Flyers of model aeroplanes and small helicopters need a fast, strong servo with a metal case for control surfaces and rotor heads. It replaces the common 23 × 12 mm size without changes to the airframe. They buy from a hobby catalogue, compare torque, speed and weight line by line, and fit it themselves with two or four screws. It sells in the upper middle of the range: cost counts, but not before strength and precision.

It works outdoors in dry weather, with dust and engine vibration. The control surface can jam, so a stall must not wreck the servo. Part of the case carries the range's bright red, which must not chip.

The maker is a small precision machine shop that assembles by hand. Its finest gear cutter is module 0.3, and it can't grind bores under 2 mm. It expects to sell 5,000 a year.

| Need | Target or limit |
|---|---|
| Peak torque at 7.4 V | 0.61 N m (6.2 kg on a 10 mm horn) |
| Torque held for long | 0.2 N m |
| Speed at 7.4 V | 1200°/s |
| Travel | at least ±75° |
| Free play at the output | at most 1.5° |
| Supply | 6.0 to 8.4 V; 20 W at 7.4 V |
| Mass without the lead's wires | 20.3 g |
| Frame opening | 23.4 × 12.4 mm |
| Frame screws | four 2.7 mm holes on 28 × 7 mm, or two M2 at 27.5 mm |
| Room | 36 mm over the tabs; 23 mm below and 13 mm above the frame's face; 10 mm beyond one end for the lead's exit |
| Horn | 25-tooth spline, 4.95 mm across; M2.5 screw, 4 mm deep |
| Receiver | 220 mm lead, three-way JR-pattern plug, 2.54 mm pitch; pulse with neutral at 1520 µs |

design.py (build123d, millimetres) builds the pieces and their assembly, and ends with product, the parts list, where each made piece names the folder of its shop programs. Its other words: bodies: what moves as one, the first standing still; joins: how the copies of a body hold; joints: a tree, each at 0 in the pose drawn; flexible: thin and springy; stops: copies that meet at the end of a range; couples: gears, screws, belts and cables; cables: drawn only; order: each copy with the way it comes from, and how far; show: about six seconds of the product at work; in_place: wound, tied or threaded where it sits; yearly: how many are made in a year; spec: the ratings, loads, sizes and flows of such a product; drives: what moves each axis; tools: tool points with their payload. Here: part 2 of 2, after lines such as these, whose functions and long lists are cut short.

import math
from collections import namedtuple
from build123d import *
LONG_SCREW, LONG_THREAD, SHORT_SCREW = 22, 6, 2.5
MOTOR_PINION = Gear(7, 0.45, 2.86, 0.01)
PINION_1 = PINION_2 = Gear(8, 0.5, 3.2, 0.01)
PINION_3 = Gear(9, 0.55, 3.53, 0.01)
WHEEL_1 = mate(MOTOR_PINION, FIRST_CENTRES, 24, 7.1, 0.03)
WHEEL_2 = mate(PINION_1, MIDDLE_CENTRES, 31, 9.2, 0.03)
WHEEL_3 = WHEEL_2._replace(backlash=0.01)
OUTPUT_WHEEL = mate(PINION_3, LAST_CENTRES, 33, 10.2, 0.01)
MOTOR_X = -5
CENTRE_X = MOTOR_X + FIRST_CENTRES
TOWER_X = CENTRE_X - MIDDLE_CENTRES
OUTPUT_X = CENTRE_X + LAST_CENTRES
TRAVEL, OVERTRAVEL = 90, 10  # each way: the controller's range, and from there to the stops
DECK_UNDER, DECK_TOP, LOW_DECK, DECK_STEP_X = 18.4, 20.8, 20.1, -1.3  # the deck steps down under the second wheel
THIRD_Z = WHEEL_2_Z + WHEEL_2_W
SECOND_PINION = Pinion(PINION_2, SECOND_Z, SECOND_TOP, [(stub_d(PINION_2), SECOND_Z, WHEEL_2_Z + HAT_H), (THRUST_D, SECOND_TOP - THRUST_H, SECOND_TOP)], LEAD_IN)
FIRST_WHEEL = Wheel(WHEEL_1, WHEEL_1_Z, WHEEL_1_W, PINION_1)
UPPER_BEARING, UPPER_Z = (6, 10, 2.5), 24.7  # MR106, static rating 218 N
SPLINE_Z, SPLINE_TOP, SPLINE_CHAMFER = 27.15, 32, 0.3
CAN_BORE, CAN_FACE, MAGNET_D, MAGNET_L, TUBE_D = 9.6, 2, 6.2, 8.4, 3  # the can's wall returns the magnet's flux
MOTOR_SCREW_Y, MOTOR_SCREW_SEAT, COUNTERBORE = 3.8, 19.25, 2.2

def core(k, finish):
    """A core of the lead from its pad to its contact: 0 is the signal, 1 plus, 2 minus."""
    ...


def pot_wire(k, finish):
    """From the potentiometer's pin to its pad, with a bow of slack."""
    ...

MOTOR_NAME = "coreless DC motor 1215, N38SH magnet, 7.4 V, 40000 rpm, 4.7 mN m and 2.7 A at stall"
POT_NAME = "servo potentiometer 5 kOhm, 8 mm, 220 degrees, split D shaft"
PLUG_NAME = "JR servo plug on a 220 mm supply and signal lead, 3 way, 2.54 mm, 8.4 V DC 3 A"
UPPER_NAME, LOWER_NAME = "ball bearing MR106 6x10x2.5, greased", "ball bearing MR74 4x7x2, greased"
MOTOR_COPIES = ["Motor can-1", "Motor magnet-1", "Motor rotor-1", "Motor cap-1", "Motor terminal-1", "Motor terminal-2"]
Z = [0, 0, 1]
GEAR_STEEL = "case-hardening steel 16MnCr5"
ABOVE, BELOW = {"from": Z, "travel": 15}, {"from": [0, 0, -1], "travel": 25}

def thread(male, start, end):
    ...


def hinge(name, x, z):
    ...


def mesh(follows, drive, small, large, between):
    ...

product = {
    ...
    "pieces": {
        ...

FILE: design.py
        "Third gear": {"folder": "third_gear", "material": GEAR_STEEL, "finish": "steel"},
        "Output gear": {"folder": "output_gear", "material": GEAR_STEEL, "finish": "steel"},
        "Pin bush": {"folder": "pin_bush", "material": "phosphor bronze", "finish": "bronze"},
        "Retainer": {"folder": "retainer", "material": "stainless spring steel 301", "finish": "stainless steel"},
        "Pressure pad": {"folder": "pressure_pad", "material": "rubber NBR", "finish": "black rubber"},
        "Control board": {"folder": "control_board", "material": "FR4", "finish": "green plastic"},
        "Insulating film": {"folder": "insulating_film", "material": "PET", "finish": "white plastic"},
        "Grommet": {"folder": "grommet", "material": "rubber NBR", "finish": "black rubber"},
        "Case screw": {"bought": "pan head screw M1.2x22, cross recess, with locking patch", "material": "steel", "finish": "nickel", "threads": [thread(True, [0, 0, LONG_THREAD - LONG_SCREW], [0, 0, -LONG_SCREW])]},
        "Short screw": {"bought": "pan head screw M1.2x2.5, cross recess, with locking patch", "material": "steel", "finish": "nickel", "threads": [thread(True, [0, 0, 0], [0, 0, -SHORT_SCREW])]},
        "Centre pin": {"bought": "hardened and ground dowel pin 1.2x8, h6, 60 HRC", "material": "steel", "finish": "steel"},
        "Tower pin": {"bought": "hardened and ground dowel pin 1.2x6, h6, 60 HRC", "material": "steel", "finish": "steel"},
        "Thrust shim": {"bought": "shim washer 1.25x2.2x0.1, from a set of 0.05 to 0.2", "material": "phosphor bronze", "finish": "bronze"},
        "Upper bearing outer": {"bought": UPPER_NAME, "material": "steel", "finish": "steel", "grams": 0.29},
        "Upper bearing inner": {"bought": UPPER_NAME, "material": "steel", "finish": "steel", "grams": 0.26},
        "Lower bearing outer": {"bought": LOWER_NAME, "material": "steel", "finish": "steel", "grams": 0.12},
        "Lower bearing inner": {"bought": LOWER_NAME, "material": "steel", "finish": "steel", "grams": 0.11},
        "Motor can": {"bought": MOTOR_NAME, "material": "steel", "finish": "nickel", "grams": 5.3,
                      "threads": [thread(False, [0, s * MOTOR_SCREW_Y, 0], [0, s * MOTOR_SCREW_Y, -CAN_FACE]) for s in (-1, 1)]},
        "Motor magnet": {"bought": MOTOR_NAME, "material": "steel", "finish": "blackened steel", "grams": 1.4},
        "Motor rotor": {"bought": MOTOR_NAME, "material": "steel", "finish": "copper", "grams": 1.1},
        "Motor cap": {"bought": MOTOR_NAME, "material": "PBT-GF30", "finish": "black plastic", "grams": 0.18},
        "Motor terminal": {"bought": MOTOR_NAME, "material": "brass", "finish": "brass", "grams": 0.01},
        "Potentiometer": {"bought": POT_NAME, "material": "PBT-GF30", "finish": "#1f4fa0 plastic", "grams": 0.4},
        "Potentiometer shaft": {"bought": POT_NAME, "material": "brass", "finish": "brass", "grams": 0.09},
        "Plug": {"bought": PLUG_NAME, "material": "PBT-GF30", "finish": "black plastic", "grams": 0.28},
        "Plug contact": {"bought": PLUG_NAME, "material": "brass", "finish": "gold", "grams": 0.06},
        "Twist tie": {"bought": "foil twist tie", "material": "PET", "finish": "gold", "grams": 0.06, "flexible": True},
    },
    "bodies": {
        "case": ["Middle case-1"],
        "output": ["Output gear-1", "Upper bearing inner-1", "Lower bearing inner-1", "Potentiometer shaft-1"],
        "third gear": ["Third gear-1", "Third wheel-1"],
        "second gear": ["Second wheel-1", "Second pinion-1"],
        "first gear": ["First wheel-1", "First pinion-1"],
        "rotor": ["Motor rotor-1", "Motor pinion-1"],
    },
    "joins": [
        ["Motor pinion-1", "Motor rotor-1", "press"],
        ["First pinion-1", "First wheel-1", "press"], ["Second pinion-1", "Second wheel-1", "press"], ["Third gear-1", "Third wheel-1", "press"],
        ["Centre pin-1", "Pin bush-1", "press"], ["Tower pin-1", "Pin bush-2", "press"],
        ["Pin bush-1", "Middle case-1", "press"], ["Pin bush-2", "Middle case-1", "press"],
        ["Upper bearing inner-1", "Output gear-1", "press"], ["Lower bearing outer-1", "Middle case-1", "press"],
        ["Potentiometer-1", "Middle case-1", "glue"],
        ["Control board-1", "Motor terminal-1", "solder"], ["Control board-1", "Motor terminal-2", "solder"],
        ["Insulating film-1", "Bottom cup-1", "glue"], ["Pressure pad-1", "Retainer-1", "glue"],  # both are self-adhesive
    ],
    "joints": [
        {**hinge("output", OUTPUT_X, UPPER_Z), "range": [-TRAVEL, TRAVEL]},
        hinge("third gear", CENTRE_X, THIRD_Z), hinge("second gear", TOWER_X, SECOND_PINION.z),
        hinge("first gear", CENTRE_X, FIRST_WHEEL.z), hinge("rotor", MOTOR_X, DECK_UNDER),
    ],
    "stops": [{"joint": "output", "at": a, "between": ["Output gear-1", "Middle case-1"]} for a in (-TRAVEL - OVERTRAVEL, TRAVEL + OVERTRAVEL)],
    "couples": [
        mesh("third gear", "output", PINION_3, OUTPUT_WHEEL, ["Third gear-1", "Output gear-1"]),
        mesh("second gear", "third gear", PINION_2, WHEEL_3, ["Second pinion-1", "Third wheel-1"]),
        mesh("first gear", "second gear", PINION_1, WHEEL_2, ["First pinion-1", "Second wheel-1"]),
        mesh("rotor", "first gear", MOTOR_PINION, WHEEL_1, ["Motor pinion-1", "First wheel-1"]),
    ],
    # At 7.4 V, lead and bridge leave the motor 4.5 mN m: x 189 x 0.75 (greased, friction 0.1) = 0.64 N m at stall, a third of it for long.
    "drives": [{"joint": "output", "by": ["Motor can-1", "Motor rotor-1"], "rated": 0.2, "peak": 0.61, "speed": 1200, "brake": False}],
    "tools": [{"on": "Output gear-1", "at": [OUTPUT_X, 0, SPLINE_TOP], "payload_kg": 6.2}],
    # Rails: VBAT, 6 to 8.4 V and up to 2.6 A at stall, from the receiver by the red and brown cores to J1; +3V3, 10 mA, from regulator U1.
    # Motor: H-bridge Q1, Q2, Q5 and Q6, through its two terminals soldered into the board (M1).
    # Protection: U2 reads the bridge's current at shunt R6, through its own amplifier, and limits it to 2.6 A; after 0.5 s of stall it falls back to 0.85 A,
    # and further when U2's own temperature sensor passes 70 C. Commands past 90 degrees are clipped, 10 degrees short of the stops.
    # Potentiometer: on +3V3, wiper to the converter of controller U2, by three wires (RV1).
    # Command pulse: the orange core, through R5 to a timer input of U2. There is no brake and no stop button: cutting the supply stops the drive.
    # U2 is programmed, and its neutral and current reading calibrated, at pad TP1 under the board
    # The three cores are one flat lead, which is bonded into the grommet against a pull
    "cables": [
        core(0, "#f08a3c plastic"), core(1, "#dc1f32 plastic"), core(2, "#5a2f2c plastic"),
        pot_wire(0, "black plastic"), pot_wire(1, "yellow plastic"), pot_wire(2, "red plastic"),
    ],
    # Grease: 0.1 g of PTFE-filled synthetic gear grease, NLGI 1, -40 to 120 C, metered onto both pins, all bores, thrust faces and teeth as each gear goes in;
    "order": [
        {"put": ["Middle case-1"]},
        {"put": ["Lower bearing outer-1", "Lower bearing inner-1"], **ABOVE},
        # Each pin is pressed through its bush down to a flat anvil
        {"group": "centre axle", "steps": [{"put": ["Pin bush-1"]}, {"put": ["Centre pin-1"], **ABOVE}]},
        {"put": ["@centre axle"], **ABOVE},
        {"group": "tower axle", "steps": [{"put": ["Pin bush-2"]}, {"put": ["Tower pin-1"], **ABOVE}]},
        {"put": ["@tower axle"], **ABOVE},
        {"group": "motor", "steps": [{"put": MOTOR_COPIES}, {"put": ["Motor pinion-1"], **ABOVE}]},
        {"put": ["@motor"], **BELOW},
        {"put": ["Short screw-1", "Short screw-2"], **ABOVE},
        {"group": "first gear", "steps": [{"put": ["First wheel-1"]}, {"put": ["First pinion-1"], **ABOVE}]},
        {"put": ["@first gear"], **ABOVE},
        {"group": "second gear", "steps": [{"put": ["Second wheel-1"]}, {"put": ["Second pinion-1"], **ABOVE}]},
        {"put": ["@second gear"], **ABOVE},
        {"group": "third gear", "steps": [{"put": ["Third gear-1"]}, {"put": ["Third wheel-1"], **ABOVE}]},
        {"group": "last stage", "steps": [
            {"put": ["Output gear-1"]}, {"put": ["Upper bearing outer-1", "Upper bearing inner-1"], **ABOVE}, {"put": ["@third gear"], "from": [-1, 0, 0], "travel": 10}]},
        {"put": ["@last stage"], **ABOVE},
        {"put": ["Thrust shim-1", "Thrust shim-2"], **ABOVE},
        {"put": ["Gear cover-1"], **ABOVE},
        # The spline is held at neutral. The potentiometer comes at mid-travel, with its three wires soldered on and epoxy round its body
        {"put": ["Potentiometer-1", "Potentiometer shaft-1"], **BELOW},
        {"group": "retainer", "steps": [{"put": ["Retainer-1"]}, {"put": ["Pressure pad-1"], **ABOVE}]},
        {"put": ["@retainer"], **BELOW},
        {"put": ["Short screw-3", "Short screw-4"], **BELOW},
        {"put": ["Grommet-1"], **BELOW},
        # The board goes up to the terminals' shoulders; terminals and wires are soldered from its open underside
        {"put": ["Control board-1"], **BELOW},
        {"group": "cup", "steps": [{"put": ["Bottom cup-1"]}, {"put": ["Insulating film-1"], **ABOVE}]},
        {"put": ["@cup"], **BELOW},
        {"put": [f"Case screw-{k}" for k in (1, 2, 3, 4)], "from": Z, "travel": 30},
        {"put": ["Plug-1", "Plug contact-1", "Plug contact-2", "Plug contact-3"], **ABOVE},
        {"put": ["Twist tie-1"], "in_place": "wound"},
    ],
    "show": [
        {"move": {"output": 60}, "seconds": 1}, {"move": {"output": -60}, "seconds": 1.2}, {"move": {"output": TRAVEL}, "seconds": 1.4},
        {"move": {"output": -TRAVEL}, "seconds": 1.6}, {"move": {"output": 0}, "seconds": 0.8},
    ],
    "spec": {
        "grams": 20.3, "volts": 7.4, "watts": 20, "mates": [["Output gear-1", "M2.5"]],
        "loads": [{"joint": "output", "newton_metres": 0.61}, {"on": "Output gear-1", "newtons": 61, "way": [0, 1, 0], "at": [OUTPUT_X, 0, SPLINE_TOP]}],
    },
}
